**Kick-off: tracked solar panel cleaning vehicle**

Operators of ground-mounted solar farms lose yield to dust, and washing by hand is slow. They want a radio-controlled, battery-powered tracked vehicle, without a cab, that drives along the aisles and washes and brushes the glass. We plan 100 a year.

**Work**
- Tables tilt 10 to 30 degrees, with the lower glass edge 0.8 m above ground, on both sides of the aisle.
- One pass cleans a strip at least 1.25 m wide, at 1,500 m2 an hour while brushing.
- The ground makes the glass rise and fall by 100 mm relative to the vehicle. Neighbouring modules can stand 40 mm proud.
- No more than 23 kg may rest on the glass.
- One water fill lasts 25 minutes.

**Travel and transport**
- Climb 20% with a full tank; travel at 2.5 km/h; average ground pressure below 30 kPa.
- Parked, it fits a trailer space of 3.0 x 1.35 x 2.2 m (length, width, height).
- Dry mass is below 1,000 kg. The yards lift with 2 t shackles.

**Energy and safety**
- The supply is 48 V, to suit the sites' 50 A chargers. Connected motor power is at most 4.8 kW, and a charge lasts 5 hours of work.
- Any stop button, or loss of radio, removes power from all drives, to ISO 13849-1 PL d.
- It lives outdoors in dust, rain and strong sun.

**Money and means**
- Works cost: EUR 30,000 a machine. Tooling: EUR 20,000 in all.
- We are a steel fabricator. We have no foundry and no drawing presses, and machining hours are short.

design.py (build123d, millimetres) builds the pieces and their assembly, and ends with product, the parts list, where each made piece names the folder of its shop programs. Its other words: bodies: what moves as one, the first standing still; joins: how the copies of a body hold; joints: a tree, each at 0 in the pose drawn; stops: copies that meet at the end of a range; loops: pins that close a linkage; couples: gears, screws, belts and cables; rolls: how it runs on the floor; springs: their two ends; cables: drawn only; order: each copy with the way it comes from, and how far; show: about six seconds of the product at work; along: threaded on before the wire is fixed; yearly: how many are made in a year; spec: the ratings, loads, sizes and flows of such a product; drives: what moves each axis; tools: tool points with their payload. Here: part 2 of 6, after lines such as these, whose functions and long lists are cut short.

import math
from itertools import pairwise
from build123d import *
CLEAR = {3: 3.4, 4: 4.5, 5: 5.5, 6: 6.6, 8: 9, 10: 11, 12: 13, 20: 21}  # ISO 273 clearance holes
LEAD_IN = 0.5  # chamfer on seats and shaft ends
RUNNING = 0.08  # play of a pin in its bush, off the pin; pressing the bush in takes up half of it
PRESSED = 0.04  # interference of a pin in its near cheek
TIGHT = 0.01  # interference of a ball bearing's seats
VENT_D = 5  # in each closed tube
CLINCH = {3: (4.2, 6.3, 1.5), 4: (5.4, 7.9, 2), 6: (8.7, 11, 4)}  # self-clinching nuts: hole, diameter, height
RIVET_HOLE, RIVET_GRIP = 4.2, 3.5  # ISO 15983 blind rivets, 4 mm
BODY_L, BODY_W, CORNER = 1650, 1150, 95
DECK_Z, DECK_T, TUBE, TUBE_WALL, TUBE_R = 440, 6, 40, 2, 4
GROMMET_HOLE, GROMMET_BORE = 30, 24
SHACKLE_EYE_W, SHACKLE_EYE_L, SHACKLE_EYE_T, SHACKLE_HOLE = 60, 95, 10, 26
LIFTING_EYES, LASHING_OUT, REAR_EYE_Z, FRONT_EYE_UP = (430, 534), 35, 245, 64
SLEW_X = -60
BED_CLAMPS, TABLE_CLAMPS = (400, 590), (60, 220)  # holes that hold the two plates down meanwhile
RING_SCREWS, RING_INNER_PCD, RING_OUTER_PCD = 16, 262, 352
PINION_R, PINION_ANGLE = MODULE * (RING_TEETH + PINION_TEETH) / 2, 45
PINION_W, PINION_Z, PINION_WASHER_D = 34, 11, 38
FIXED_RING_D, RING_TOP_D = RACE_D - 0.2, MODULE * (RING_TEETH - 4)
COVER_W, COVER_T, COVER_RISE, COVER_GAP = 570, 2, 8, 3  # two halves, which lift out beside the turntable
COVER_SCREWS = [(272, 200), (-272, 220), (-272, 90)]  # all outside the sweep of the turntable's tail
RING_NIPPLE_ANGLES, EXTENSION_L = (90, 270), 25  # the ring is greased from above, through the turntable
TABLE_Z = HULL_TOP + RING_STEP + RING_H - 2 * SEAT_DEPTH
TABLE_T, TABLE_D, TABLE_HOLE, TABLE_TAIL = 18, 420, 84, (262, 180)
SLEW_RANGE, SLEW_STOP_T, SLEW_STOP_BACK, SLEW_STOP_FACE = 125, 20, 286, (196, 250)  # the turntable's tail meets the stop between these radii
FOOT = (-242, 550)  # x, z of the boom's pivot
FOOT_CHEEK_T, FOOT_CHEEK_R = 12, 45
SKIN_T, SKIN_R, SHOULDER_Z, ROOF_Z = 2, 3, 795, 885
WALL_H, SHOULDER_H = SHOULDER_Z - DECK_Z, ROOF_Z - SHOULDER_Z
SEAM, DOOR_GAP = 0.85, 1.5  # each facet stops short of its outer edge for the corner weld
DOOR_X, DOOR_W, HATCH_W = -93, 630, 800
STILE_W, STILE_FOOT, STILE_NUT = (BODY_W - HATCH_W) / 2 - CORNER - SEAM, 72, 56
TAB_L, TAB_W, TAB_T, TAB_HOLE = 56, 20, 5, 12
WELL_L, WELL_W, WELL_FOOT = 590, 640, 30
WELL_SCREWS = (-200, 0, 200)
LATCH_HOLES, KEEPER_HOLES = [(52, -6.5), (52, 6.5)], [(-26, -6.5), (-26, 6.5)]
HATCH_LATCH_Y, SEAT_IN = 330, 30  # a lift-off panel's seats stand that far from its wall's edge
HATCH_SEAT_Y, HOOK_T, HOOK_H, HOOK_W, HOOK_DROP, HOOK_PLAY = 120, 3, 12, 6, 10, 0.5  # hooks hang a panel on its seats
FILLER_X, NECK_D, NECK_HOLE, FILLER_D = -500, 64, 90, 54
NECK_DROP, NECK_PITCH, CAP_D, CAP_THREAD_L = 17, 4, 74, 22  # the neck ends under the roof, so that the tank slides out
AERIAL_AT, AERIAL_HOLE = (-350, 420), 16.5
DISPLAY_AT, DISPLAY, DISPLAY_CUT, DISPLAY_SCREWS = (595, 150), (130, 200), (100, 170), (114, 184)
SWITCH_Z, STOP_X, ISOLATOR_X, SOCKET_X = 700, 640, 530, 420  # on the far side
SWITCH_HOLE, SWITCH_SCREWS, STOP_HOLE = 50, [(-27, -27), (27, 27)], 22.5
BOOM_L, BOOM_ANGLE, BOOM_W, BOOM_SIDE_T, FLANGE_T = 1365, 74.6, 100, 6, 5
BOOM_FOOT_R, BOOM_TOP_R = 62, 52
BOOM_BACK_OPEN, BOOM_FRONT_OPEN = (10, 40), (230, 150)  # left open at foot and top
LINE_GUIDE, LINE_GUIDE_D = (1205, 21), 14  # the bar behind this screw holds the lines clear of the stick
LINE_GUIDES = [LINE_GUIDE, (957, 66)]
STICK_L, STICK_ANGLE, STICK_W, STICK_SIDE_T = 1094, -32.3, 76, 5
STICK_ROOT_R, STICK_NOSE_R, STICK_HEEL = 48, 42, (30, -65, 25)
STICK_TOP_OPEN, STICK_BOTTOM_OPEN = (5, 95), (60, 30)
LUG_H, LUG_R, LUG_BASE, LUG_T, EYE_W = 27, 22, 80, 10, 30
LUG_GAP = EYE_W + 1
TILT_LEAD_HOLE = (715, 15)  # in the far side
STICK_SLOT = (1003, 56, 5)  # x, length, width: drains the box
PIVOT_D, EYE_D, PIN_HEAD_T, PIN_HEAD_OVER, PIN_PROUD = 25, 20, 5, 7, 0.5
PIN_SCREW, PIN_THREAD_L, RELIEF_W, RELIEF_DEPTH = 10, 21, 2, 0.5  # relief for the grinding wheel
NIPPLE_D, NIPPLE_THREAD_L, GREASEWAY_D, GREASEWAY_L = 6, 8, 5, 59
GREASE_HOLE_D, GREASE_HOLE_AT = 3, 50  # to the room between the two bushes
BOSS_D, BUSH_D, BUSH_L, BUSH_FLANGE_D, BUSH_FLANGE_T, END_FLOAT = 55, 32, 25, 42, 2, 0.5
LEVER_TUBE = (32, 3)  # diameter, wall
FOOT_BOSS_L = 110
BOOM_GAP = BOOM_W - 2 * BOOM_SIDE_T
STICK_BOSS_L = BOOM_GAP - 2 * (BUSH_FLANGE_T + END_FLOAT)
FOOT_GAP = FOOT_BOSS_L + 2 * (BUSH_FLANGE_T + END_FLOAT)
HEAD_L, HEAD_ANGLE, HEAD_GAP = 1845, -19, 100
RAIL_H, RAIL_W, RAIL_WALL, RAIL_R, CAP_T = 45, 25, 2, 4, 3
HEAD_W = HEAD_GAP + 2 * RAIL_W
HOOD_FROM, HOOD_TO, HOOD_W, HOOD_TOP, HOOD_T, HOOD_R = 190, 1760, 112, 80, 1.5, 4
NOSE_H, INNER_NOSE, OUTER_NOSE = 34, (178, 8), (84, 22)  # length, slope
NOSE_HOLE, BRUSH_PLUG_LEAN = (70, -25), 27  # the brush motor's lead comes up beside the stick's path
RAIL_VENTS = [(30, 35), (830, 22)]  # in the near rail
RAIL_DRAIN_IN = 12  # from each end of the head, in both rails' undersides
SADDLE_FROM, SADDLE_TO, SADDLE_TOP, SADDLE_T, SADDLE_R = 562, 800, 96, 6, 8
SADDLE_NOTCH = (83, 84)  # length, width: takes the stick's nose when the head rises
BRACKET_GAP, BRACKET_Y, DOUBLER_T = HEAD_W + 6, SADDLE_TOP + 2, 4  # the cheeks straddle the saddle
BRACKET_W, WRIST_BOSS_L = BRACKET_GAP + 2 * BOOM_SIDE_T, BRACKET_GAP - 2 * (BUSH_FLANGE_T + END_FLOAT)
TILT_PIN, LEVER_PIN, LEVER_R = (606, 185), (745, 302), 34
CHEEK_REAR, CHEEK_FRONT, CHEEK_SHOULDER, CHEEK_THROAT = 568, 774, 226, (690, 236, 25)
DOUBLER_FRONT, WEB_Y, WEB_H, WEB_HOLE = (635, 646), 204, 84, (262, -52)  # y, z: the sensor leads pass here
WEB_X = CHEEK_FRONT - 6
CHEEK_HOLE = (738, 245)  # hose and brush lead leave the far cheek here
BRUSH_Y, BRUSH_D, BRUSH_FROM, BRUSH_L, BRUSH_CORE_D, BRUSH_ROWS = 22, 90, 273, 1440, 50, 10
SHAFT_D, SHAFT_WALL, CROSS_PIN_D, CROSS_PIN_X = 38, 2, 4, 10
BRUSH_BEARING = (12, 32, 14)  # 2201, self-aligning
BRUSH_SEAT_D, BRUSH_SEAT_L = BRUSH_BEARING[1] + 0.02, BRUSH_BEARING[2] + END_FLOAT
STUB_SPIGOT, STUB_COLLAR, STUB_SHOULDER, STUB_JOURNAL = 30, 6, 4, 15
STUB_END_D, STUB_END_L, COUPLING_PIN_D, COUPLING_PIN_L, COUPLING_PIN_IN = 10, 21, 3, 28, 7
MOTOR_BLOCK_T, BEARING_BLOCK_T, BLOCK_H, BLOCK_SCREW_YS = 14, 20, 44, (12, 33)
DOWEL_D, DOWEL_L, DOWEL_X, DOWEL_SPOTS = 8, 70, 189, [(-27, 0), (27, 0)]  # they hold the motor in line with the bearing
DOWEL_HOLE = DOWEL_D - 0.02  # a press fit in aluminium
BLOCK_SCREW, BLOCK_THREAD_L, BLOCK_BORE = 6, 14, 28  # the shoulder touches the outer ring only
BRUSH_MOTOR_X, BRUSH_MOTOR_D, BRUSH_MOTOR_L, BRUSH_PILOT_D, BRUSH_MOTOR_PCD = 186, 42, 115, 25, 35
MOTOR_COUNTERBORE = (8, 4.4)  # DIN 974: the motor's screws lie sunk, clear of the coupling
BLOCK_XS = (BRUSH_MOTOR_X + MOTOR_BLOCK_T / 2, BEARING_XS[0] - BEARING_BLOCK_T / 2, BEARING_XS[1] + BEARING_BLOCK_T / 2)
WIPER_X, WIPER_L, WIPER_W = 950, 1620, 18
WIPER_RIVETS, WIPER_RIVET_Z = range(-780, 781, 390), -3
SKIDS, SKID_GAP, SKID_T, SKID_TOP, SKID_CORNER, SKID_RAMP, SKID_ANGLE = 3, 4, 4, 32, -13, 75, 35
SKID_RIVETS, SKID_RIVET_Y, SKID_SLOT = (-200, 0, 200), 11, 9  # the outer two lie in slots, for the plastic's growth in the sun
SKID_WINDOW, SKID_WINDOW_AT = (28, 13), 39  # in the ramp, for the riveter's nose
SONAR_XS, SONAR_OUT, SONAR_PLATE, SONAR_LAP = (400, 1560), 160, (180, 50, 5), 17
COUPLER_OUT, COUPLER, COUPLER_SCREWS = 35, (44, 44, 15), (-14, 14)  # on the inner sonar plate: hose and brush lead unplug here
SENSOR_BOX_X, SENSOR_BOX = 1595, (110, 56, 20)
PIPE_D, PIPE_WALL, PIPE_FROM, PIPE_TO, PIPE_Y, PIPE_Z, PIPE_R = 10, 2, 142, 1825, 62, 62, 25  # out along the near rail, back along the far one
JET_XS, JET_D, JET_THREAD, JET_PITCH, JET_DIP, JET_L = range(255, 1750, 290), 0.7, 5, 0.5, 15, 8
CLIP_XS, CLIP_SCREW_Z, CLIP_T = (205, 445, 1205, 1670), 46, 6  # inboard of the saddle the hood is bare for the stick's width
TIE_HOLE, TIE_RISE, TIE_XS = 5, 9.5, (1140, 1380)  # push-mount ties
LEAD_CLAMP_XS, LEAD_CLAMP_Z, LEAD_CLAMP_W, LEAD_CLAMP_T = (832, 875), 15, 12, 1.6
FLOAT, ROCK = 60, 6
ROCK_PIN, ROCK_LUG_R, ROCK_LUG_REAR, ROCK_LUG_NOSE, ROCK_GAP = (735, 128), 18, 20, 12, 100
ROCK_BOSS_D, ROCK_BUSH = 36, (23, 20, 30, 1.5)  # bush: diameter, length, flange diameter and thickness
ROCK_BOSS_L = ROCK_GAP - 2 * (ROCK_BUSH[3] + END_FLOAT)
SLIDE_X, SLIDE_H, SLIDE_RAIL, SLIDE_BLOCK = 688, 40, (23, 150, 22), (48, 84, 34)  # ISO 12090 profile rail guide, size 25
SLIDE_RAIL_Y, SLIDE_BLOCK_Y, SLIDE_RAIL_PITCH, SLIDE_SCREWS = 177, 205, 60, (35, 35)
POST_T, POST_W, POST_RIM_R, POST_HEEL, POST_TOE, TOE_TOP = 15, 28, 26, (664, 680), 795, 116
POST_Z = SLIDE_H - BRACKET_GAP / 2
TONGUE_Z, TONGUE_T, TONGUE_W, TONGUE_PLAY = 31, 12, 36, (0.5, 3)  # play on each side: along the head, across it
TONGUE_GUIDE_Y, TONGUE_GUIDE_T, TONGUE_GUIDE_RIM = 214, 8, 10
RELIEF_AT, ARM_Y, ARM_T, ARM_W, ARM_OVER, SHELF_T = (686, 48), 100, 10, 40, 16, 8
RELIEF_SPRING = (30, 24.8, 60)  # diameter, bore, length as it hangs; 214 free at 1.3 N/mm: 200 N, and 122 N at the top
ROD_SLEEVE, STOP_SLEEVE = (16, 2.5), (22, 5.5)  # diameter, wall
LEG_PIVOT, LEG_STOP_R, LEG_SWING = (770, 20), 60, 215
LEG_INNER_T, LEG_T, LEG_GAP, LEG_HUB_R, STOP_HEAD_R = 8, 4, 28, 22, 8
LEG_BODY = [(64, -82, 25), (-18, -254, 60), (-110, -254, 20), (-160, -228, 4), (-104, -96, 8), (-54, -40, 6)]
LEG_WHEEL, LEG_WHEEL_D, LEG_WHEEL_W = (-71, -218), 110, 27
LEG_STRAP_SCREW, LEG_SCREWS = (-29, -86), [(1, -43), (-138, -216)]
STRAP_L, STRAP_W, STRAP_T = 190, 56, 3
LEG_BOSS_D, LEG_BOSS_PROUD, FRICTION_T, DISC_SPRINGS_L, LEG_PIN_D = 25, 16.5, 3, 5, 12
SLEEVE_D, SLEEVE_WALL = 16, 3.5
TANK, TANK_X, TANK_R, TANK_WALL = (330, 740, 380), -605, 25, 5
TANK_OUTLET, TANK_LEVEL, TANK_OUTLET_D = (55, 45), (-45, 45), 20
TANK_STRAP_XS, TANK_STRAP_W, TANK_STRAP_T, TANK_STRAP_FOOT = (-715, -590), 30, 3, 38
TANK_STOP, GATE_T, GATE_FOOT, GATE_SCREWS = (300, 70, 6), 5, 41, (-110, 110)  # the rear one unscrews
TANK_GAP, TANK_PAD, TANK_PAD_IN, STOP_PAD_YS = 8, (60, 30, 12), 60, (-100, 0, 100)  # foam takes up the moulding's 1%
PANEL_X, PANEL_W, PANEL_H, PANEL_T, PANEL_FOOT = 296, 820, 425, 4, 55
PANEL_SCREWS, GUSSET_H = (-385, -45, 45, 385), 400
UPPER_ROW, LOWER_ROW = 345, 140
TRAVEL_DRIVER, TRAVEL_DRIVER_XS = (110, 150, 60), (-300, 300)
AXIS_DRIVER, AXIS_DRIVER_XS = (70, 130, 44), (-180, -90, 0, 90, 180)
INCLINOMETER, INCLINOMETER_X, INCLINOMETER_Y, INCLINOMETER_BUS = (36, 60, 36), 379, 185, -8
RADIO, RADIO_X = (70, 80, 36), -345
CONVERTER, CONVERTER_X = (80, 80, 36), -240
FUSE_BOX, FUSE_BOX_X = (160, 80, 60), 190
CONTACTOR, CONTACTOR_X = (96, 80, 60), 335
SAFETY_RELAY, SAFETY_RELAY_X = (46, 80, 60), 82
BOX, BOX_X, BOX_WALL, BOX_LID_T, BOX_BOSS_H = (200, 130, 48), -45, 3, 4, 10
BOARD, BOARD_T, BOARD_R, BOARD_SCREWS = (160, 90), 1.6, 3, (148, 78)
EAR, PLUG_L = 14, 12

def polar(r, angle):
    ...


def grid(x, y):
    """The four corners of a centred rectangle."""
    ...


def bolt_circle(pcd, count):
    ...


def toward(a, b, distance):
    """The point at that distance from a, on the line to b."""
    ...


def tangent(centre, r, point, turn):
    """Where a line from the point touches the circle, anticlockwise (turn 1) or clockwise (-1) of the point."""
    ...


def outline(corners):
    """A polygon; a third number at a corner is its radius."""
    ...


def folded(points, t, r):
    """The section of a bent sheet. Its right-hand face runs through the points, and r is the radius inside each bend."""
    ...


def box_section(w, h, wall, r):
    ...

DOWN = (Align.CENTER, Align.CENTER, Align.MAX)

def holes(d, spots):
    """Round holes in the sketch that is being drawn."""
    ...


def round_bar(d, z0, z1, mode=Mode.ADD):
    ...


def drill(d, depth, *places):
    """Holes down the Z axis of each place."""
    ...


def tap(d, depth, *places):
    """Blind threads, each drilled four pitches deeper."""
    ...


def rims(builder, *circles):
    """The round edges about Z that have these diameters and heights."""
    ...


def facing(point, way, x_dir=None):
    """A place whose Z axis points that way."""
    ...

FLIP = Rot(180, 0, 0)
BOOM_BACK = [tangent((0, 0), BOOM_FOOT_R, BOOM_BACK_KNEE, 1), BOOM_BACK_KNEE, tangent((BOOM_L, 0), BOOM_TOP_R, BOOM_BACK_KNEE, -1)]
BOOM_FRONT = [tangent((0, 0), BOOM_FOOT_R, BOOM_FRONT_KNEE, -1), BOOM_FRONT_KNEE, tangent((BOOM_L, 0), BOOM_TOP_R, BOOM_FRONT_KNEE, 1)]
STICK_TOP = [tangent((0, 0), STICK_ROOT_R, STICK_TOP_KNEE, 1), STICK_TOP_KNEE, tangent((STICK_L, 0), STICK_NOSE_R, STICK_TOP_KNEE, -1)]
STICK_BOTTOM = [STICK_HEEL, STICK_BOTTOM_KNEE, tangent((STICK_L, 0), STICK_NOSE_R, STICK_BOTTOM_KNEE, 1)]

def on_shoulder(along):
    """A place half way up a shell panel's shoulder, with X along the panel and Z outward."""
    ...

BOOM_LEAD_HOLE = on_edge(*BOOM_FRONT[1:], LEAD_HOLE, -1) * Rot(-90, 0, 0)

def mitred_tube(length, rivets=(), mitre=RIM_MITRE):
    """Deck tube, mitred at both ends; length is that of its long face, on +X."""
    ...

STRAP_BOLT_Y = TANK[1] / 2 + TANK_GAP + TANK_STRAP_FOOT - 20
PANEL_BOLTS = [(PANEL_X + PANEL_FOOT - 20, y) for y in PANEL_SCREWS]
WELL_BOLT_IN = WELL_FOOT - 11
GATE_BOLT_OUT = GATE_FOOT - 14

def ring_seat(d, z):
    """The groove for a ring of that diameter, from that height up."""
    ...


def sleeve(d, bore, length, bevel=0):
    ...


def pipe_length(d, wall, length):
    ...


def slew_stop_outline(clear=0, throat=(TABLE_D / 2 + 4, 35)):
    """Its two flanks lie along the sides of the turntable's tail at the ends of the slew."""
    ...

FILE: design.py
def make_slew_stop():
    with BuildPart() as stop:
        extrude(slew_stop_outline(), SLEW_STOP_T, dir=(0, 0, 1))
    return stop.part


def cover_half(side):
    with BuildPart() as cover:
        with BuildSketch():
            RectangleRounded(COVER_W, COVER_W, 10)
            with Locations((0, -side * (COVER_W / 2 - 1))):
                Rectangle(2 * COVER_W, COVER_W, mode=Mode.SUBTRACT)
            Circle(TABLE_D / 2 + COVER_GAP, mode=Mode.SUBTRACT)
            add(slew_stop_outline(COVER_GAP, throat=(0, TABLE_TAIL[1] / 2)), mode=Mode.SUBTRACT)
            holes(CLEAR[6], [(x, side * y) for x, y in COVER_SCREWS])
            with Locations(*grid(LIFTING_EYES[0], COVER_W)):  # notches round the lifting eyes
                RectangleRounded(SHACKLE_EYE_W + 2 * COVER_GAP, COVER_W - LIFTING_EYES[1] + SHACKLE_EYE_T + 2 * COVER_GAP, 3, mode=Mode.SUBTRACT)
        extrude(amount=COVER_T)
    return cover.part


def make_gear_cover():
    with BuildPart() as cover:
        add(cover_half(1))
        drill(PINION_WASHER_D - 12, COVER_T, (*polar(PINION_R, PINION_ANGLE), COVER_T))  # round the pinion's screw
    return cover.part


def make_plain_cover():
    return cover_half(-1)


def make_cover_spacer():
    return sleeve(SLEEVE_D, SLEEVE_D - 2 * SLEEVE_WALL, COVER_RISE)


def turntable_plate():
    with BuildPart() as table:
        with BuildSketch():
            Circle(TABLE_D / 2)
            RectangleRounded(*TABLE_TAIL, 15, align=(Align.MAX, Align.CENTER))
            holes(TABLE_HOLE, [(0, 0)])
            holes(CLEAR[8], grid(*TABLE_CLAMPS))
            holes(CLEAR[12], bolt_circle(RING_OUTER_PCD, RING_SCREWS) + [polar(RING_OUTER_PCD / 2, angle) for angle in RING_NIPPLE_ANGLES])
        extrude(amount=TABLE_T)
    return table.part


def make_turntable():
    with BuildPart() as table:
        add(turntable_plate())
        ring_seat(RING_TOP_D, 0)
    return table.part


def lead_in(plate, d):
    """Chamfers the upper mouth of each pin bore of that diameter."""
    bores = plate.edges().filter_by(GeomType.CIRCLE).filter_by(lambda edge: abs(2 * edge.radius - d) < 1e-3)
    chamfer(bores.group_by(Axis.Z)[-1], LEAD_IN)


def lug(height, r, rear, front, bore, t):
    """A round-topped ear; the origin is its bore, and its foot runs from x = -rear to front."""
    left, right = (-rear, -height), (front, -height)
    with BuildPart() as ear:
        with BuildSketch():
            Polygon(left, right, tangent((0, 0), r, right, 1), tangent((0, 0), r, left, -1), align=None)
            Circle(r)
            holes(bore, [(0, 0)])
        extrude(amount=t)
        lead_in(ear, bore)
    return ear.part


FOOT_H = FOOT[1] - TABLE_Z - TABLE_T


def make_foot_cheek():
    return lug(FOOT_H, FOOT_CHEEK_R, 66, 110, PIVOT_D, FOOT_CHEEK_T)


def make_lift_lug():
    return lug(FOOT_H, LUG_R, LUG_BASE / 2 - 4, LUG_BASE / 2 + 10, EYE_D, LUG_T)


# ---------------------------------------------------------------- boom and stick
def make_arm_lug():
    return lug(LUG_H, LUG_R, LUG_BASE / 2, LUG_BASE / 2, EYE_D, LUG_T)


def make_boom_side():
    with BuildPart() as side:
        with BuildSketch():
            add(outline(BOOM_FRONT + BOOM_BACK[::-1]))
            Circle(BOOM_FOOT_R)
            with Locations((BOOM_L, 0)):
                Circle(BOOM_TOP_R)
            holes(BOSS_D + 0.4, [(0, 0)])
            holes(PIVOT_D, [(BOOM_L, 0)])
            holes(CLEAR[8], LINE_GUIDES)
        extrude(amount=BOOM_SIDE_T)
        lead_in(side, PIVOT_D)
    return side.part


def make_line_guide():
    with BuildPart() as guide:
        Cylinder(LINE_GUIDE_D / 2, BOOM_GAP)
        tap(8, 14, Pos(0, 0, BOOM_GAP / 2), FLIP * Pos(0, 0, BOOM_GAP / 2))
    return guide.part


def flange_section(edge, left_open, upper):
    """The rolled strip that closes a box along one edge of its side plates."""
    start, knee, end = edge
    line = [toward(start, knee, left_open[0]), knee, toward(end, knee, left_open[1])]
    return folded(line[::-1], FLANGE_T, knee[2] - FLANGE_T) if upper else folded(line, FLANGE_T, knee[2])


def make_boom_back():
    with BuildPart() as back:
        extrude(flange_section(BOOM_BACK, BOOM_BACK_OPEN, upper=True), BOOM_GAP / 2, both=True)
    return back.part

def make_boom_front():
    with BuildPart() as front:
        extrude(flange_section(BOOM_FRONT, BOOM_FRONT_OPEN, upper=False), BOOM_GAP / 2, both=True)
        drill(GROMMET_HOLE, FLANGE_T, BOOM_LEAD_HOLE)
    return front.part


def stick_side(lead_holes):
    with BuildPart() as side:
        with BuildSketch():
            add(outline([tangent((0, 0), STICK_ROOT_R, STICK_HEEL, -1), *STICK_BOTTOM, *STICK_TOP[::-1]]))
            Circle(STICK_ROOT_R)
            with Locations((STICK_L, 0)):
                Circle(STICK_NOSE_R)
            holes(BOSS_D + 0.4, [(0, 0), (STICK_L, 0)])
            with Locations((STICK_SLOT[0], 0)):
                SlotOverall(*STICK_SLOT[1:], mode=Mode.SUBTRACT)
            if lead_holes:
                holes(GROMMET_HOLE, lead_holes)
        extrude(amount=STICK_SIDE_T)
    return side.part


def make_stick_near_side():
    return stick_side([])


def make_stick_far_side():
    return stick_side([TILT_LEAD_HOLE])


def make_stick_top():
    with BuildPart() as top:
        extrude(flange_section(STICK_TOP, STICK_TOP_OPEN, upper=True), STICK_W / 2 - STICK_SIDE_T, both=True)
    return top.part


def make_stick_bottom():
    with BuildPart() as bottom:
        extrude(flange_section(STICK_BOTTOM, STICK_BOTTOM_OPEN, upper=False), STICK_W / 2 - STICK_SIDE_T, both=True)
    return bottom.part


def make_foot_boss():
    return sleeve(BOSS_D, BUSH_D, FOOT_BOSS_L, LEAD_IN)


def make_stick_boss():
    return sleeve(BOSS_D, BUSH_D, STICK_BOSS_L, LEAD_IN)


def make_wrist_boss():
    return sleeve(BOSS_D, BUSH_D, WRIST_BOSS_L, LEAD_IN)


def make_pivot_bush():
    seat = BUSH_D + 0.05  # press fit in the boss
    with BuildPart() as bush:
        round_bar(seat, -BUSH_L, 0)
        round_bar(BUSH_FLANGE_D, 0, BUSH_FLANGE_T)
        Hole(PIVOT_D / 2)
        chamfer(rims(bush, (seat, -BUSH_L), (PIVOT_D, -BUSH_L), (PIVOT_D, BUSH_FLANGE_T)), LEAD_IN)
    return bush.part


FOOT_GRIP, TILT_GRIP, EYE_GRIP, ROCK_GRIP = FOOT_GAP + 2 * FOOT_CHEEK_T, BRACKET_W + 2 * DOUBLER_T, LUG_GAP + 2 * LUG_T, ROCK_GAP + 2 * LUG_T


def pin(d, grip, seat=0, greased=False):
    """A headed pin. Its seat is pressed into the near cheek, so that it can't turn; a washer on its end keeps it in."""
    shank, length = d - RUNNING, grip + PIN_PROUD
    with BuildPart() as body:
        round_bar(shank, -length, 0)
        if seat:
            round_bar(d + PRESSED, -seat, -RELIEF_W / 2)
        with BuildSketch(Plane.XZ):
            with Locations((d / 2, -RELIEF_W / 2)):
                SlotOverall(RELIEF_W, 2 * RELIEF_DEPTH, rotation=90)
        revolve(mode=Mode.SUBTRACT)
        round_bar(d + PIN_HEAD_OVER, 0, PIN_HEAD_T)
        chamfer(rims(body, (shank, -length), (d + PIN_HEAD_OVER, PIN_HEAD_T)), 1)
        tap(PIN_SCREW, PIN_THREAD_L, FLIP * Pos(0, 0, length))
        if greased:
            drill(NIPPLE_D, NIPPLE_THREAD_L, Pos(0, 0, PIN_HEAD_T))
            drill(GREASEWAY_D, GREASEWAY_L, Pos(0, 0, PIN_HEAD_T))
            drill(GREASE_HOLE_D, d / 2, facing((d / 2, 0, -GREASE_HOLE_AT), (1, 0, 0)))
    return body.part


def make_foot_pin():
    return pin(PIVOT_D, FOOT_GRIP, FOOT_CHEEK_T, greased=True)


def make_elbow_pin():
    return pin(PIVOT_D, BOOM_W, BOOM_SIDE_T, greased=True)


def make_tilt_pin():
    return pin(PIVOT_D, TILT_GRIP, BOOM_SIDE_T + DOUBLER_T, greased=True)


def make_eye_pin():
    return pin(EYE_D, EYE_GRIP, LUG_T)


def make_lever_pin():
    return pin(PIVOT_D, BRACKET_W, BOOM_SIDE_T)


def make_rock_pin():
    return pin(EYE_D, ROCK_GRIP, LUG_T)


def make_lever_spacer():
    return pipe_length(*LEVER_TUBE, (BRACKET_GAP - LUG_GAP) / 2)


# ---------------------------------------------------------------- head
def make_bracket_cheek():
    front = (CHEEK_FRONT, BRACKET_Y)
    lever = [tangent(LEVER_PIN, LEVER_R, front, 1), tangent(LEVER_PIN, LEVER_R, CHEEK_THROAT, -1)]
    with BuildPart() as cheek:
        with BuildSketch():
            add(outline([(CHEEK_REAR, BRACKET_Y), front, *lever, CHEEK_THROAT, (CHEEK_REAR, CHEEK_SHOULDER, 38)]))
            with Locations(LEVER_PIN):
                Circle(LEVER_R)
            holes(PIVOT_D, [TILT_PIN, LEVER_PIN])
        extrude(amount=BOOM_SIDE_T)
        lead_in(cheek, PIVOT_D)
    return cheek.part


SLIDE_BOLTS = [(SLIDE_X + x, SLIDE_BLOCK_Y + y) for x, y in grid(*SLIDE_SCREWS)]
SLIDE_RAIL_BOLTS = [(SLIDE_X, SLIDE_RAIL_Y + k * SLIDE_RAIL_PITCH) for k in (-1, 0, 1)]


def make_guide_cheek():  # the far cheek
    with BuildPart() as cheek:
        add(make_bracket_cheek())
        drill(CLEAR[6], BOOM_SIDE_T, *((*spot, BOOM_SIDE_T) for spot in SLIDE_BOLTS))
        drill(GROMMET_HOLE, BOOM_SIDE_T, (*CHEEK_HOLE, BOOM_SIDE_T))
    return cheek.part


def make_bracket_doubler():
    rear, top = CHEEK_REAR + 5, CHEEK_SHOULDER - 3
    with BuildPart() as doubler:
        with BuildSketch():
            add(outline([(rear, BRACKET_Y), (DOUBLER_FRONT[0], BRACKET_Y), (DOUBLER_FRONT[1], top, 4), (rear, top, 33)]))
            holes(PIVOT_D, [TILT_PIN])
        extrude(amount=DOUBLER_T)
        lead_in(doubler, PIVOT_D)
    return doubler.part


def make_bracket_web():
    with BuildPart() as web:
        with BuildSketch():
            Rectangle(BRACKET_GAP, WEB_H, align=(Align.CENTER, Align.MIN))
            holes(GROMMET_HOLE, [(-WEB_HOLE[1], WEB_HOLE[0] - WEB_Y)])
        extrude(amount=FLANGE_T)
    return web.part


TOE = tuple((Pos(*ROCK_PIN) * Rot(0, 0, ROCK) * Pos(POST_TOE - ROCK_PIN[0], SADDLE_TOP - ROCK_PIN[1])).position)[:2]
TOE_NOSE = [TOE, (TOE[0], TOE_TOP, 4), tangent(ROCK_PIN, POST_RIM_R, (TOE[0], TOE_TOP), 1)]


def make_float_post():
    """It carries the guide's rail. The saddle hangs against its heel, and meets its toe at the end of the rock."""
    (x, y), top = ROCK_PIN, SLIDE_RAIL_Y + SLIDE_RAIL[1] / 2
    left, right, sole = SLIDE_X - POST_W / 2, SLIDE_X + POST_W / 2, SADDLE_TOP + 5
    with BuildPart() as post:
        with BuildSketch():
            add(outline([
                (POST_HEEL[0], SADDLE_TOP), (POST_HEEL[1], SADDLE_TOP), (POST_HEEL[1] + 8, sole), (x, sole), *TOE_NOSE, (x, y + POST_RIM_R),
                (right, y + POST_RIM_R, 15), (right, top, 4), (left, top, 4), (left, y + POST_RIM_R), (POST_HEEL[0], TOE_TOP),
            ]))
            with Locations(ROCK_PIN):
                Circle(POST_RIM_R)
            holes(ROCK_BOSS_D + 0.4, [ROCK_PIN])
            holes(CLEAR[6], SLIDE_RAIL_BOLTS)
        extrude(amount=POST_T)
    return post.part


def make_float_tongue():
    """On the rock boss's other end, with a second toe."""
    with BuildPart() as tongue:
        with BuildSketch() as side:
            add(outline([tangent(ROCK_PIN, POST_RIM_R, TOE, -1), *TOE_NOSE]))
            with Locations(ROCK_PIN):
                Circle(POST_RIM_R)
                Rectangle(TONGUE_W, TONGUE_GUIDE_Y + TONGUE_GUIDE_T - ROCK_PIN[1], align=(Align.CENTER, Align.MIN))
            flanks = side.vertices().filter_by(lambda v: abs(abs(v.X - ROCK_PIN[0]) - TONGUE_W / 2) < 1e-3).sort_by(Axis.Y)
            fillet(flanks[:2], 6)
            chamfer(side.vertices().group_by(Axis.Y)[-1], 1)
            holes(ROCK_BOSS_D + 0.4, [ROCK_PIN])
        extrude(amount=TONGUE_T)
    return tongue.part


def make_tongue_guide():
    """The origin is the middle of its slot; its front edge is welded to the web, and its edge on -Y to the near cheek."""
    length, width = TONGUE_W + 2 * TONGUE_PLAY[0], TONGUE_T + 2 * TONGUE_PLAY[1]
    rear, front = -length / 2 - TONGUE_GUIDE_RIM, WEB_X - FLANGE_T - ROCK_PIN[0]
    cheek, free = TONGUE_Z + TONGUE_T / 2 - BRACKET_GAP / 2, width / 2 + TONGUE_GUIDE_RIM
    with BuildPart() as guide:
        with BuildSketch():
            add(outline([(rear, cheek), (front - 6, cheek), (front, cheek + 6), (front, free), (rear, free, 8)]))
            RectangleRounded(length, width, 2, mode=Mode.SUBTRACT)
        extrude(amount=TONGUE_GUIDE_T)
    return guide.part


def make_rock_boss():
    return sleeve(ROCK_BOSS_D, ROCK_BUSH[0], ROCK_BOSS_L, LEAD_IN)


def make_rock_lug():
    """It runs on as a rib, and stiffens the saddle where the toes meet it."""
    foot, front = SADDLE_TOP - ROCK_PIN[1], POST_TOE - ROCK_PIN[0]
    heel, nose = (-ROCK_LUG_REAR, foot), (front, foot + ROCK_LUG_NOSE)
    with BuildPart() as ear:
        with BuildSketch():
            Polygon(heel, (front, foot), nose, tangent((0, 0), ROCK_LUG_R, nose, 1), tangent((0, 0), ROCK_LUG_R, heel, -1), align=None)
            Circle(ROCK_LUG_R)
            holes(EYE_D, [(0, 0)])
        extrude(amount=LUG_T)
        lead_in(ear, EYE_D)
    return ear.part


def spring_plate(reach, over, hole, t):
    """Its hole is the origin; the edge at y = reach is welded on."""
    with BuildPart() as plate:
        with BuildSketch():
            add(outline([(-ARM_W / 2, -over, 8), (ARM_W / 2, -over, 8), (ARM_W / 2, reach), (-ARM_W / 2, reach)]))
            holes(hole, [(0, 0)])
        extrude(amount=t)
    return plate.part


def make_spring_arm():
    return spring_plate(RELIEF_AT[1] - POST_Z - POST_T, ARM_OVER, 10, ARM_T)


def make_spring_shelf():
    return spring_plate(BRACKET_GAP / 2 - RELIEF_AT[1], RELIEF_SPRING[0] / 2 + 3, ROD_SLEEVE[0] + 2, SHELF_T)


def make_rod_sleeve():
    return pipe_length(*ROD_SLEEVE, FLOAT + SHELF_T)


def make_stop_sleeve():
    return pipe_length(*STOP_SLEEVE, RELIEF_SPRING[2])


def channel(width, height, t, r, length):
    """An upturned channel along +X; the origin is the middle of its top face's rear edge."""
    section = folded([(width / 2, -height), (width / 2, 0), (-width / 2, 0), (-width / 2, -height)], t, r)
    with BuildPart() as part:
        with BuildSketch(Plane.YZ):
            add(section)
        extrude(amount=length)
    return part.part


def make_saddle():
    with BuildPart() as saddle:
        add(channel(HEAD_W, SADDLE_TOP - RAIL_H, SADDLE_T, SADDLE_R, SADDLE_TO - SADDLE_FROM))
        with BuildSketch():
            RectangleRounded(2 * SADDLE_NOTCH[0], SADDLE_NOTCH[1], 10)
        extrude(amount=-SADDLE_T, mode=Mode.SUBTRACT)
    return saddle.part


SENSOR_BOX_BOLTS = [(SENSOR_BOX_X + way * (SENSOR_BOX[0] + EAR) / 2, -way * 20) for way in (-1, 1)]
CLIP_BOLTS = [(x, way * CLIP_SCREW_Z) for way in (1, -1) for x in CLIP_XS]
HOOD_NUTS = [*CLIP_BOLTS, *SENSOR_BOX_BOLTS, *((x, LEAD_CLAMP_Z) for x in LEAD_CLAMP_XS)]


def make_hood():
    with BuildPart() as hood:
        add(channel(HOOD_W, HOOD_TOP - RAIL_H, HOOD_T, HOOD_R, HOOD_TO - HOOD_FROM))
        drill(CLINCH[3][0], HOOD_T, *((x - HOOD_FROM, -z) for x, z in HOOD_NUTS))
        drill(TIE_HOLE, HOOD_T, *((x - HOOD_FROM, 0) for x in TIE_XS))
    return hood.part


def make_inner_nose():
    with BuildPart() as nose:
        add(channel(HEAD_GAP, NOSE_H, HOOD_T, HOOD_R, INNER_NOSE[0]))
        drill(GROMMET_HOLE, HOOD_T, NOSE_HOLE)
    return nose.part


def make_outer_nose():
    return channel(HEAD_GAP, NOSE_H, HOOD_T, HOOD_R, OUTER_NOSE[0])


SKID_L = BRUSH_L / SKIDS
SKID_XS = [BRUSH_FROM + (k + 0.5) * SKID_L for k in range(SKIDS)]


def rail(side):
    """The blocks' screws bear on the inner wall and are reached through the outer one."""
    with BuildPart() as tube:
        with BuildSketch(Plane.YZ.offset(CAP_T)):
            add(box_section(RAIL_H, RAIL_W, RAIL_WALL, RAIL_R))
        extrude(amount=HEAD_L - 2 * CAP_T)
        outside = [facing((x, y - RAIL_H / 2, side * RAIL_W / 2), (0, 0, side)) for x in BLOCK_XS for y in BLOCK_SCREW_YS]
        drill(CLEAR[6], RAIL_W, *outside)
        drill(CLEAR[10], RAIL_WALL, *outside)
        drill(VENT_D, RAIL_WALL, *(facing((x, -RAIL_H / 2, 0), (0, -1, 0)) for x in (RAIL_DRAIN_IN, HEAD_L - RAIL_DRAIN_IN)))
        if side > 0:
            drill(RIVET_HOLE, RAIL_WALL, *(facing((WIPER_X + x, -RAIL_H / 2, WIPER_RIVET_Z), (0, -1, 0)) for x in WIPER_RIVETS))
            drill(LEG_BOSS_D, RAIL_W, *((LEG_PIVOT[0] - x, LEG_PIVOT[1] - RAIL_H / 2, RAIL_W / 2) for x in (0, LEG_STOP_R)))
            drill(VENT_D, RAIL_WALL, *((x, y - RAIL_H / 2, RAIL_W / 2) for x, y in RAIL_VENTS))
        else:
            drill(RIVET_HOLE, RAIL_WALL, *(Pos(middle + x, SKID_RIVET_Y - RAIL_H / 2, -RAIL_W / 2) * FLIP for middle in SKID_XS for x in SKID_RIVETS))
    return tube.part


def make_near_rail():
    return rail(1)


def make_far_rail():
    return rail(-1)


def make_rail_cap():
    with BuildPart() as cap:
        with BuildSketch():
            RectangleRounded(HEAD_W, RAIL_H, RAIL_R)
        extrude(amount=CAP_T)
    return cap.part


def make_sonar_plate():
    """It laps on the far rail's top; X runs ahead from the rail's outer face."""
    length, width, t = SONAR_PLATE
    with BuildPart() as plate:
        with BuildSketch():
            add(outline([(-SONAR_LAP, -width / 2), (length, -width / 2, 15), (length, width / 2, 15), (-SONAR_LAP, width / 2)]))
            holes(18, [(SONAR_OUT, 0)])
            holes(4, [(COUPLER_OUT, y) for y in COUPLER_SCREWS])
        extrude(amount=t)
    return plate.part


def make_skid():
    """X along the head, Y up, Z ahead from the rail's outer face."""
    reach, rise = polar(SKID_RAMP, SKID_ANGLE)
    with BuildPart() as skid:
        with BuildSketch(Plane.ZY):
            add(folded([(0, SKID_TOP), (0, SKID_CORNER), (reach, SKID_CORNER + rise)], SKID_T, SKID_T))
        extrude(amount=(SKID_L - SKID_GAP) / 2, both=True)
        with BuildSketch(Plane.XY.offset(SKID_T)):
            with Locations((0, SKID_RIVET_Y)):
                Circle(RIVET_HOLE / 2)
            with Locations(*((x, SKID_RIVET_Y) for x in SKID_RIVETS if x)):
                SlotOverall(SKID_SLOT, RIVET_HOLE)
        extrude(amount=-SKID_T, mode=Mode.SUBTRACT)
        with BuildSketch(Pos(0, SKID_CORNER) * Rot(90 - SKID_ANGLE, 0, 0)):
            with Locations(*((x, SKID_WINDOW_AT) for x in SKID_RIVETS)):
                SlotOverall(*SKID_WINDOW, rotation=90)
        extrude(amount=-SKID_T, mode=Mode.SUBTRACT)
    return skid.part


def block(t):
    """A cross block between the rails, with the brush's axis along Z."""
    with BuildPart() as blank:
        Box(HEAD_GAP, BLOCK_H, t, align=DOWN)
        drill(DOWEL_HOLE, t, *DOWEL_SPOTS)
        tap(BLOCK_SCREW, BLOCK_THREAD_L, *(facing((way * HEAD_GAP / 2, y - BRUSH_Y, -t / 2), (way, 0, 0)) for way in (-1, 1) for y in BLOCK_SCREW_YS))
    return blank.part


def make_bearing_block():
    with BuildPart() as housing:
        add(block(BEARING_BLOCK_T))
        drill(BLOCK_BORE, BEARING_BLOCK_T, (0, 0))
        drill(BRUSH_SEAT_D, BRUSH_SEAT_L, (0, 0))
        chamfer(rims(housing, (BRUSH_SEAT_D, 0)), LEAD_IN)
    return housing.part


def make_motor_block():
    with BuildPart() as mount:
        add(block(MOTOR_BLOCK_T))
        drill(BRUSH_PILOT_D, MOTOR_BLOCK_T, (0, 0))
        chamfer(rims(mount, (BRUSH_PILOT_D, 0)), LEAD_IN)
        drill(CLEAR[4], MOTOR_BLOCK_T, *bolt_circle(BRUSH_MOTOR_PCD, 4))
        drill(*MOTOR_COUNTERBORE, *(Pos(x, y, -MOTOR_BLOCK_T) * FLIP for x, y in bolt_circle(BRUSH_MOTOR_PCD, 4)))
    return mount.part


def make_brush_tube():
    with BuildPart() as tube:
        add(sleeve(SHAFT_D, SHAFT_D - 2 * SHAFT_WALL, BRUSH_L))
        drill(CROSS_PIN_D, SHAFT_D, *(facing((SHAFT_D / 2, 0, z), (1, 0, 0)) for z in (CROSS_PIN_X, BRUSH_L - CROSS_PIN_X)))
    return tube.part


STUB_L = STUB_COLLAR + STUB_SHOULDER + STUB_JOURNAL + STUB_END_L


def make_brush_stub():
    spigot, journal, shoulder = SHAFT_D - 2 * SHAFT_WALL - 0.2, BRUSH_BEARING[0] + TIGHT, STUB_COLLAR + STUB_SHOULDER
    with BuildPart() as stub:
        round_bar(spigot, -STUB_SPIGOT, 0)
        round_bar(SHAFT_D, 0, STUB_COLLAR)
        round_bar(16, STUB_COLLAR, shoulder)
        round_bar(journal, shoulder, shoulder + STUB_JOURNAL)
        round_bar(STUB_END_D - 0.02, shoulder + STUB_JOURNAL, STUB_L)
        chamfer(rims(stub, (spigot, -STUB_SPIGOT), (journal, shoulder + STUB_JOURNAL), (STUB_END_D - 0.02, STUB_L)), LEAD_IN)
        drill(COUPLING_PIN_D, STUB_END_D, facing((STUB_END_D / 2, 0, STUB_L - COUPLING_PIN_IN), (1, 0, 0)))
        drill(CROSS_PIN_D, SHAFT_D, facing((SHAFT_D / 2, 0, -CROSS_PIN_X), (1, 0, 0)))
    return stub.part


PIPE_L, NOZZLE_WAY = PIPE_TO - PIPE_FROM, (*polar(1, -JET_DIP), 0)
NOZZLE_SEATS = [Pos(2 * PIPE_Z, 0) * facing((*polar(PIPE_D / 2, -JET_DIP), x - PIPE_FROM), NOZZLE_WAY, (0, 0, 1)) for x in JET_XS]


def make_spray_pipe():
    with BuildPart() as pipe:
        with BuildLine(Plane.XZ) as path:
            FilletPolyline((0, 0), (0, PIPE_L), (2 * PIPE_Z, PIPE_L), (2 * PIPE_Z, 0), radius=PIPE_R)
        with BuildSketch():
            Circle(PIPE_D / 2)
            Circle(PIPE_D / 2 - PIPE_WALL, mode=Mode.SUBTRACT)
        sweep(path=path.line)
        drill(JET_THREAD, PIPE_D / 2, *NOZZLE_SEATS)
    return pipe.part


def stop_edge(r, angle, way):
    """A point of a leg edge that meets the stop screw's head; the edge lies beside the radius at that angle."""
    (x, y), (dx, dy) = polar(r, angle), polar(STOP_HEAD_R, angle + way * 90)
    return x + dx, y + dy


def make_leg_boss():
    return sleeve(LEG_BOSS_D, 10, RAIL_W + LEG_BOSS_PROUD)


def make_leg_inner_cheek():
    parked = [(-84, -32, 8), (*stop_edge(84, 180, 1), 8), (*stop_edge(34, 180, 1), 8)]
    stowed = [(*stop_edge(38, 180 - LEG_SWING, -1), 8), (*stop_edge(80, 180 - LEG_SWING, -1), 12)]
    with BuildPart() as cheek:
        with BuildSketch():
            add(outline([*LEG_BODY, *parked, (0, LEG_HUB_R / 2), *stowed]))
            Circle(LEG_HUB_R)
            holes(LEG_PIN_D + 0.3, [(0, 0)])
            holes(8, [LEG_WHEEL, LEG_STRAP_SCREW, *LEG_SCREWS])
        extrude(amount=LEG_INNER_T)
    return cheek.part


def make_leg_outer_cheek():
    with BuildPart() as cheek:
        with BuildSketch():
            add(outline([*LEG_BODY[:-1], (-42, -26, 10), (40, -26, 20), (61, -50, 12)]))
            holes(CLEAR[8], [LEG_WHEEL, LEG_STRAP_SCREW, *LEG_SCREWS])
        extrude(amount=LEG_T)
    return cheek.part


def make_leg_strap():
    with BuildPart() as strap:
        with BuildSketch():
            with Locations((-22, 0)):
                RectangleRounded(STRAP_L, STRAP_W, 3, align=(Align.MIN, Align.CENTER))
            holes(CLEAR[8], [(0, 0), (math.dist(LEG_WHEEL, LEG_STRAP_SCREW), 0)])
        extrude(amount=STRAP_T)
    return strap.part


def make_leg_sleeve():
    return sleeve(SLEEVE_D, SLEEVE_D - 2 * SLEEVE_WALL, LEG_GAP)


def make_leg_wheel():
    bore = SLEEVE_D + 0.5
    with BuildPart() as wheel:
        round_bar(LEG_WHEEL_D, 0, LEG_WHEEL_W)
        chamfer(wheel.edges().filter_by(GeomType.CIRCLE), 3)
        Hole(bore / 2)
    return wheel.part


# ---------------------------------------------------------------- shell
def shell_panel(width, bottom=0, foot=0):
    """A wall with its shoulder: X outward from its outer face, Y up from the deck, Z along it from its middle."""
    line = [(0, bottom), (0, WALL_H), toward((-CORNER, WALL_H + SHOULDER_H), (0, WALL_H), SEAM)]
    with BuildPart() as panel:
        extrude(folded([(-foot, 0)] * bool(foot) + line, SKIN_T, SKIN_R), width / 2, both=True)
    return panel.part


REAR_PANEL_W = BODY_L / 2 - CORNER - SEAM + DOOR_X - DOOR_W / 2
FRONT_PANEL_W = BODY_L / 2 - CORNER - SEAM - DOOR_X - DOOR_W / 2

REAR_PANEL_X, FRONT_PANEL_X = DOOR_X - (DOOR_W + REAR_PANEL_W) / 2, DOOR_X + (DOOR_W + FRONT_PANEL_W) / 2


def latch_place(seam, way):
    """On the shoulder at a door's seam, with X toward the door."""
    return on_shoulder(seam) * Rot(0, 0, 0 if way > 0 else 180)


def jamb_panel(width, door_side):
    with BuildPart() as panel:
        add(shell_panel(width))
        drill(RIVET_HOLE, SKIN_T, *(latch_place(door_side * width / 2, door_side) * Pos(*spot) for spot in KEEPER_HOLES))
    return panel.part


def make_far_rear_panel():
    return jamb_panel(REAR_PANEL_W, 1)


def make_near_rear_panel():
    with BuildPart() as panel:
        mirror(make_far_rear_panel(), Plane.XY)
    return panel.part


def make_near_front_panel():
    return jamb_panel(FRONT_PANEL_W, 1)


def switch_place(x):
    return facing((0, SWITCH_Z - DECK_Z, x - FRONT_PANEL_X), (1, 0, 0), (0, 0, -1))


def make_switch_panel():  # the far front panel
    with BuildPart() as panel:
        mirror(make_near_front_panel(), Plane.XY)
        drill(STOP_HOLE, SKIN_T, switch_place(STOP_X))
        for x in (ISOLATOR_X, SOCKET_X):
            drill(SWITCH_HOLE, SKIN_T, switch_place(x))
            drill(CLINCH[4][0], SKIN_T, *(switch_place(x) * Pos(*spot) for spot in SWITCH_SCREWS))
    return panel.part


def at_edges(width, y):
    """On a lift-off panel's wall, at the tabs behind its two edges."""
    return [facing((0, y, way * (width / 2 - TAB_HOLE)), (1, 0, 0), (0, 0, way)) for way in (-1, 1)]


DOOR_BOLTS, DOOR_SEATS, HATCH_SEATS = at_edges(DOOR_W, TAB_W / 2), at_edges(DOOR_W, WALL_H - SEAT_IN), at_edges(HATCH_W, HATCH_SEAT_Y)
DOOR_LATCHES = [latch_place(way * DOOR_W / 2, -way) for way in (-1, 1)]
HATCH_BOLTS = [latch_place(way * (HATCH_W / 2 - TAB_HOLE), way) for way in (-1, 1)]
HATCH_LATCHES = [facing((0, 0, way * HATCH_LATCH_Y), (1, 0, 0), (0, 1, 0)) for way in (-1, 1)]


def make_door():
    with BuildPart() as door:
        add(shell_panel(DOOR_W - 2 * DOOR_GAP, DOOR_GAP))
        drill(CLEAR[5], SKIN_T, *DOOR_BOLTS)
        drill(RIVET_HOLE, SKIN_T, *(latch * Pos(*spot) for latch in DOOR_LATCHES for spot in LATCH_HOLES))
    return door.part


def make_hatch():
    with BuildPart() as hatch:
        add(shell_panel(HATCH_W - 2 * DOOR_GAP, DOOR_GAP))
        drill(CLEAR[5], SKIN_T, *HATCH_BOLTS)
        drill(RIVET_HOLE, SKIN_T, *(latch * Pos(*spot) for latch in HATCH_LATCHES for spot in LATCH_HOLES))
    return hatch.part


STILE_NUT_PLACE = facing((-STILE_NUT, SKIN_T, 0), (0, 1, 0))


def make_stile():
    with BuildPart() as stile:
        add(shell_panel(STILE_W, foot=STILE_FOOT))
        drill(CLINCH[6][0], SKIN_T, STILE_NUT_PLACE)
    return stile.part


STILE_STOP_PLACE = facing((0, SWITCH_Z - DECK_Z, 0), (1, 0, 0), (0, 0, -1))


def make_rear_stile():
    with BuildPart() as stile:
        add(make_stile())
        drill(STOP_HOLE, SKIN_T, STILE_STOP_PLACE)
    return stile.part


def make_corner_panel():
    half, apex = CORNER / math.sqrt(2), (-CORNER / math.sqrt(2), WALL_H + SHOULDER_H)
    slope = math.dist(apex, (0, WALL_H))
    facet = Plane((0, WALL_H, 0), x_dir=(apex[0], SHOULDER_H, 0), z_dir=(SHOULDER_H, -apex[0], 0))
    with BuildPart() as corner:
        extrude(folded([(0, 0), (0, WALL_H), toward(apex, (0, WALL_H), 5)], SKIN_T, SKIN_R), half - SEAM, both=True)
        with BuildSketch(facet):  # the shoulder narrows to the roof's corner
            for way in (-1, 1):
                Polygon((2, way * (half - SEAM)), (2, way * (half - SEAM - 1.2)), (slope - SEAM / half * slope, 0), (slope, way * half), align=None)
        extrude(amount=2 * SKIN_T, both=True, mode=Mode.SUBTRACT)
    return corner.part


def make_roof():
    with BuildPart() as roof:
        with BuildSketch():
            Rectangle(BODY_L - 2 * (CORNER + SEAM), BODY_W - 2 * (CORNER + SEAM))
            with Locations((SLEW_X, 0)):
                RectangleRounded(WELL_L, WELL_W, 2, mode=Mode.SUBTRACT)
            holes(NECK_HOLE, [(FILLER_X, 0)])
            holes(AERIAL_HOLE, [AERIAL_AT])
            with Locations(DISPLAY_AT):
                RectangleRounded(DISPLAY_CUT[0] + 2, DISPLAY_CUT[1] + 2, 4, mode=Mode.SUBTRACT)
                holes(CLINCH[4][0], grid(*DISPLAY_SCREWS))
        extrude(amount=SKIN_T)
    return roof.part


SHOULDER_SLOPE = math.degrees(math.atan2(CORNER, SHOULDER_H))  # from the upright


def make_roof_beam():
    """Its mitred ends stand on the shoulders of the side panels."""
    slope = math.radians(SHOULDER_SLOPE)
    half = BODY_W / 2 - CORNER + (SKIN_T + TUBE) * math.tan(slope) - SKIN_T / math.cos(slope)
    with BuildPart() as beam:
        add(mitred_tube(2 * half, mitre=SHOULDER_SLOPE))
        drill(VENT_D, TUBE_WALL, facing((TUBE / 2, 0, 0), (1, 0, 0)))
    return beam.part


WELL_H = ROOF_Z - SKIN_T - DECK_Z


def make_well_side():
    with BuildPart() as wall:
        extrude(folded([(-WELL_FOOT, 0), (SKIN_T, 0), (SKIN_T, WELL_H)], SKIN_T, SKIN_R), WELL_L / 2, both=True)
        drill(CLEAR[6], SKIN_T, *(facing((-WELL_BOLT_IN, SKIN_T, z), (0, 1, 0)) for z in WELL_SCREWS))
    return wall.part


def make_well_end():
    with BuildPart() as wall:
        with BuildSketch():
            Rectangle(WELL_W + 2 * SKIN_T, WELL_H, align=(Align.CENTER, Align.MIN))
        extrude(amount=SKIN_T)
    return wall.part


def make_door_tab():
    with BuildPart() as tab:
        with BuildSketch():
            with Locations((-TAB_HOLE, 0)):
                RectangleRounded(TAB_L, TAB_W, 2, align=(Align.MIN, Align.CENTER))
            holes(5, [(0, 0)])
        extrude(amount=TAB_T)
    return tab.part


def make_door_hook():
    """X inward from the panel's inner face, Y up from the tab's upper edge."""
    gap = TAB_T + HOOK_PLAY
    with BuildPart() as hook:
        extrude(outline([(0, 0), (gap, 0), (gap, 3 - HOOK_DROP), (gap + 2, -HOOK_DROP), (gap + HOOK_W, -HOOK_DROP), (gap + HOOK_W, HOOK_H, 5),
            (0, HOOK_H)]), HOOK_T)
    return hook.part


# ---------------------------------------------------------------- tank and electrics panel
def tank_body(wall):
    """The tank's outside (wall 0), or the room inside it; beads stiffen its faces."""
    length, width, height = TANK
    with BuildPart() as body:
        with Locations((0, 0, height / 2)):
            Box(length - 2 * wall, width - 2 * wall, height - 2 * wall)
        fillet(body.edges(), TANK_R - wall)
        beads = [(way * (length / 2 + 22), height * k / 3) for way in (-1, 1) for k in (1, 2)] + [(0, -22), (-40, height + 22)]
        with BuildSketch(Plane.XZ):
            with Locations(*beads):
                Circle(30 + wall)
        extrude(amount=width, both=True, mode=Mode.SUBTRACT)
        with BuildSketch(Plane.YZ):
            with Locations(*((way * (width / 2 + 22), height / 2) for way in (-1, 1))):
                Circle(30 + wall)
        extrude(amount=length, both=True, mode=Mode.SUBTRACT)
    return body.part


FILLER_PLACE, NECK_H = Pos(FILLER_X - TANK_X, 0, TANK[2]), ROOF_Z - DECK_Z - NECK_DROP - TANK[2]
TANK_OUTLET_PLACE, TANK_LEVEL_PLACE = (facing((x, -TANK[1] / 2, z), (0, -1, 0), (1, 0, 0)) for x, z in (TANK_OUTLET, TANK_LEVEL))


def make_water_tank():
    with BuildPart() as tank:
        add(tank_body(0))
        add(tank_body(TANK_WALL), mode=Mode.SUBTRACT)
        drill(FILLER_D, TANK_WALL, FILLER_PLACE)
        drill(TANK_OUTLET_D, TANK_WALL, TANK_OUTLET_PLACE, TANK_LEVEL_PLACE)
    return tank.part


def make_tank_strap():
    y, z, t = TANK[1] / 2 + TANK_GAP, TANK[2] + TANK_GAP, TANK_STRAP_T
    line = [(-y - TANK_STRAP_FOOT, 0), (-y, 0), (-y, z), (y, z), (y, 0), (y + TANK_STRAP_FOOT, 0)]
    with BuildPart() as strap:
        extrude(folded(line, t, 4), TANK_STRAP_W / 2, both=True)
        drill(CLEAR[6], t, *(facing((way * STRAP_BOLT_Y, t, 0), (0, 1, 0)) for way in (-1, 1)))
    return strap.part


def make_tank_stop():
    length, height, t = TANK_STOP
    with BuildPart() as stop:
        extrude(outline([(-length / 2, 0), (length / 2, 0), (length / 2, height, 15), (-length / 2, height, 15)]), t)
    return stop.part


def make_tank_gate():
    """X outward from the face that the pads stick on, Y up."""
    with BuildPart() as gate:
        extrude(folded([(0, TANK_STOP[1]), (0, 0), (GATE_FOOT, 0)], GATE_T, GATE_T), TANK_STOP[0] / 2, both=True)
        drill(CLEAR[6], GATE_T, *(facing((GATE_BOLT_OUT, GATE_T, z), (0, 1, 0)) for z in GATE_SCREWS))
    return gate.part


def ear_holes(size):
    """The two fixing holes of a module, at opposite corners."""
    return [(way * (size[0] / 2 - 8), way * (size[1] + EAR) / 2) for way in (-1, 1)]


MODULES = [
    *((TRAVEL_DRIVER, x, LOWER_ROW) for x in TRAVEL_DRIVER_XS),
    *((AXIS_DRIVER, x, LOWER_ROW) for x in AXIS_DRIVER_XS),
    (INCLINOMETER, INCLINOMETER_X, INCLINOMETER_Y),
    (RADIO, RADIO_X, UPPER_ROW),
    (CONVERTER, CONVERTER_X, UPPER_ROW),
    (FUSE_BOX, FUSE_BOX_X, UPPER_ROW),
    (CONTACTOR, CONTACTOR_X, UPPER_ROW),
    (SAFETY_RELAY, SAFETY_RELAY_X, UPPER_ROW),
    (BOX, BOX_X, UPPER_ROW - 5),
]
MODULE_BOLTS = [(x + a, y + b) for size, x, y in MODULES for a, b in ear_holes(size)]


def make_electrics_panel():
    """X across the vehicle, Y up, Z forward from the face that carries the modules."""
    with BuildPart() as panel:
        with BuildSketch(Plane.ZY):
            add(folded([(-PANEL_T, PANEL_H), (-PANEL_T, 0), (PANEL_FOOT, 0)], PANEL_T, 4))
        extrude(amount=PANEL_W / 2, both=True)
        drill(4, PANEL_T, *MODULE_BOLTS)
        drill(CLEAR[6], PANEL_T, *(facing((y, PANEL_T, x - PANEL_X), (0, 1, 0)) for x, y in PANEL_BOLTS))
    return panel.part


def make_panel_gusset():
    with BuildPart() as gusset:
        extrude(outline([(6, 0), (PANEL_FOOT, 0), (PANEL_FOOT, 20), (10, GUSSET_H, 4), (0, GUSSET_H), (0, 6)]), PANEL_T)
    return gusset.part


def make_controller_board():
    with BuildPart() as board:
        with BuildSketch():
            RectangleRounded(*BOARD, BOARD_R)
            holes(3.2, grid(*BOARD_SCREWS))
        extrude(amount=BOARD_T)
    return board.part


# ---------------------------------------------------------------- standard parts
ACROSS_FLATS = {6: 10, 10: 16, 12: 18, 20: 30, 30: 46}


def hexagon(flats, z0, z1):
    with BuildSketch(Plane.XY.offset(z0)) as sketch:
        RegularPolygon(flats / 2, 6, major_radius=False)
    extrude(sketch.sketch, z1 - z0)


def hex_socket(flats, z0, z1):
    with BuildSketch(Plane.XY.offset(z0)) as sketch:
        RegularPolygon(flats / 2, 6, major_radius=False)
    extrude(sketch.sketch, z1 - z0, mode=Mode.SUBTRACT)


def make_cap_screw(d, length):  # ISO 4762
    head, key = {3: (5.5, 2.5), 4: (7, 3), 5: (8.5, 4), 6: (10, 5), 8: (13, 6), 10: (16, 8), 12: (18, 10)}[d]
    with BuildPart() as screw:
        round_bar(d, -length, 0)
        round_bar(head, 0, d)
        hex_socket(key, 0.45 * d, d)
    return screw.part


def make_button_screw(d, length):  # ISO 7380
    head, key = {3: (5.7, 2), 4: (7.6, 2.5), 5: (9.5, 3), 6: (10.5, 4), 8: (14, 5)}[d]
    with BuildPart() as screw:
        round_bar(d, -length, 0)
        round_bar(head, 0, 0.55 * d)
        fillet(rims(screw, (head, 0.55 * d)), 0.45 * d)
        hex_socket(key, 0.2 * d, d)
    return screw.part


def make_hex_bolt(d, length):  # ISO 4017
    with BuildPart() as bolt:
        round_bar(d, -length, 0)
        hexagon(ACROSS_FLATS[d], 0, {6: 4, 10: 6.4, 12: 7.5}[d])
    return bolt.part


def make_blind_rivet(grip=RIVET_GRIP):  # ISO 15983, as set
    with BuildPart() as rivet:
        round_bar(8, 0, 1.2)
        chamfer(rims(rivet, (8, 1.2)), 0.8)
        round_bar(4, -grip, 0)
        round_bar(5.6, -grip - 2.5, -grip)
    return rivet.part


def make_nut(d, height):
    with BuildPart() as nut:
        hexagon(ACROSS_FLATS[d], 0, height)
        Hole(d / 2)
    return nut.part
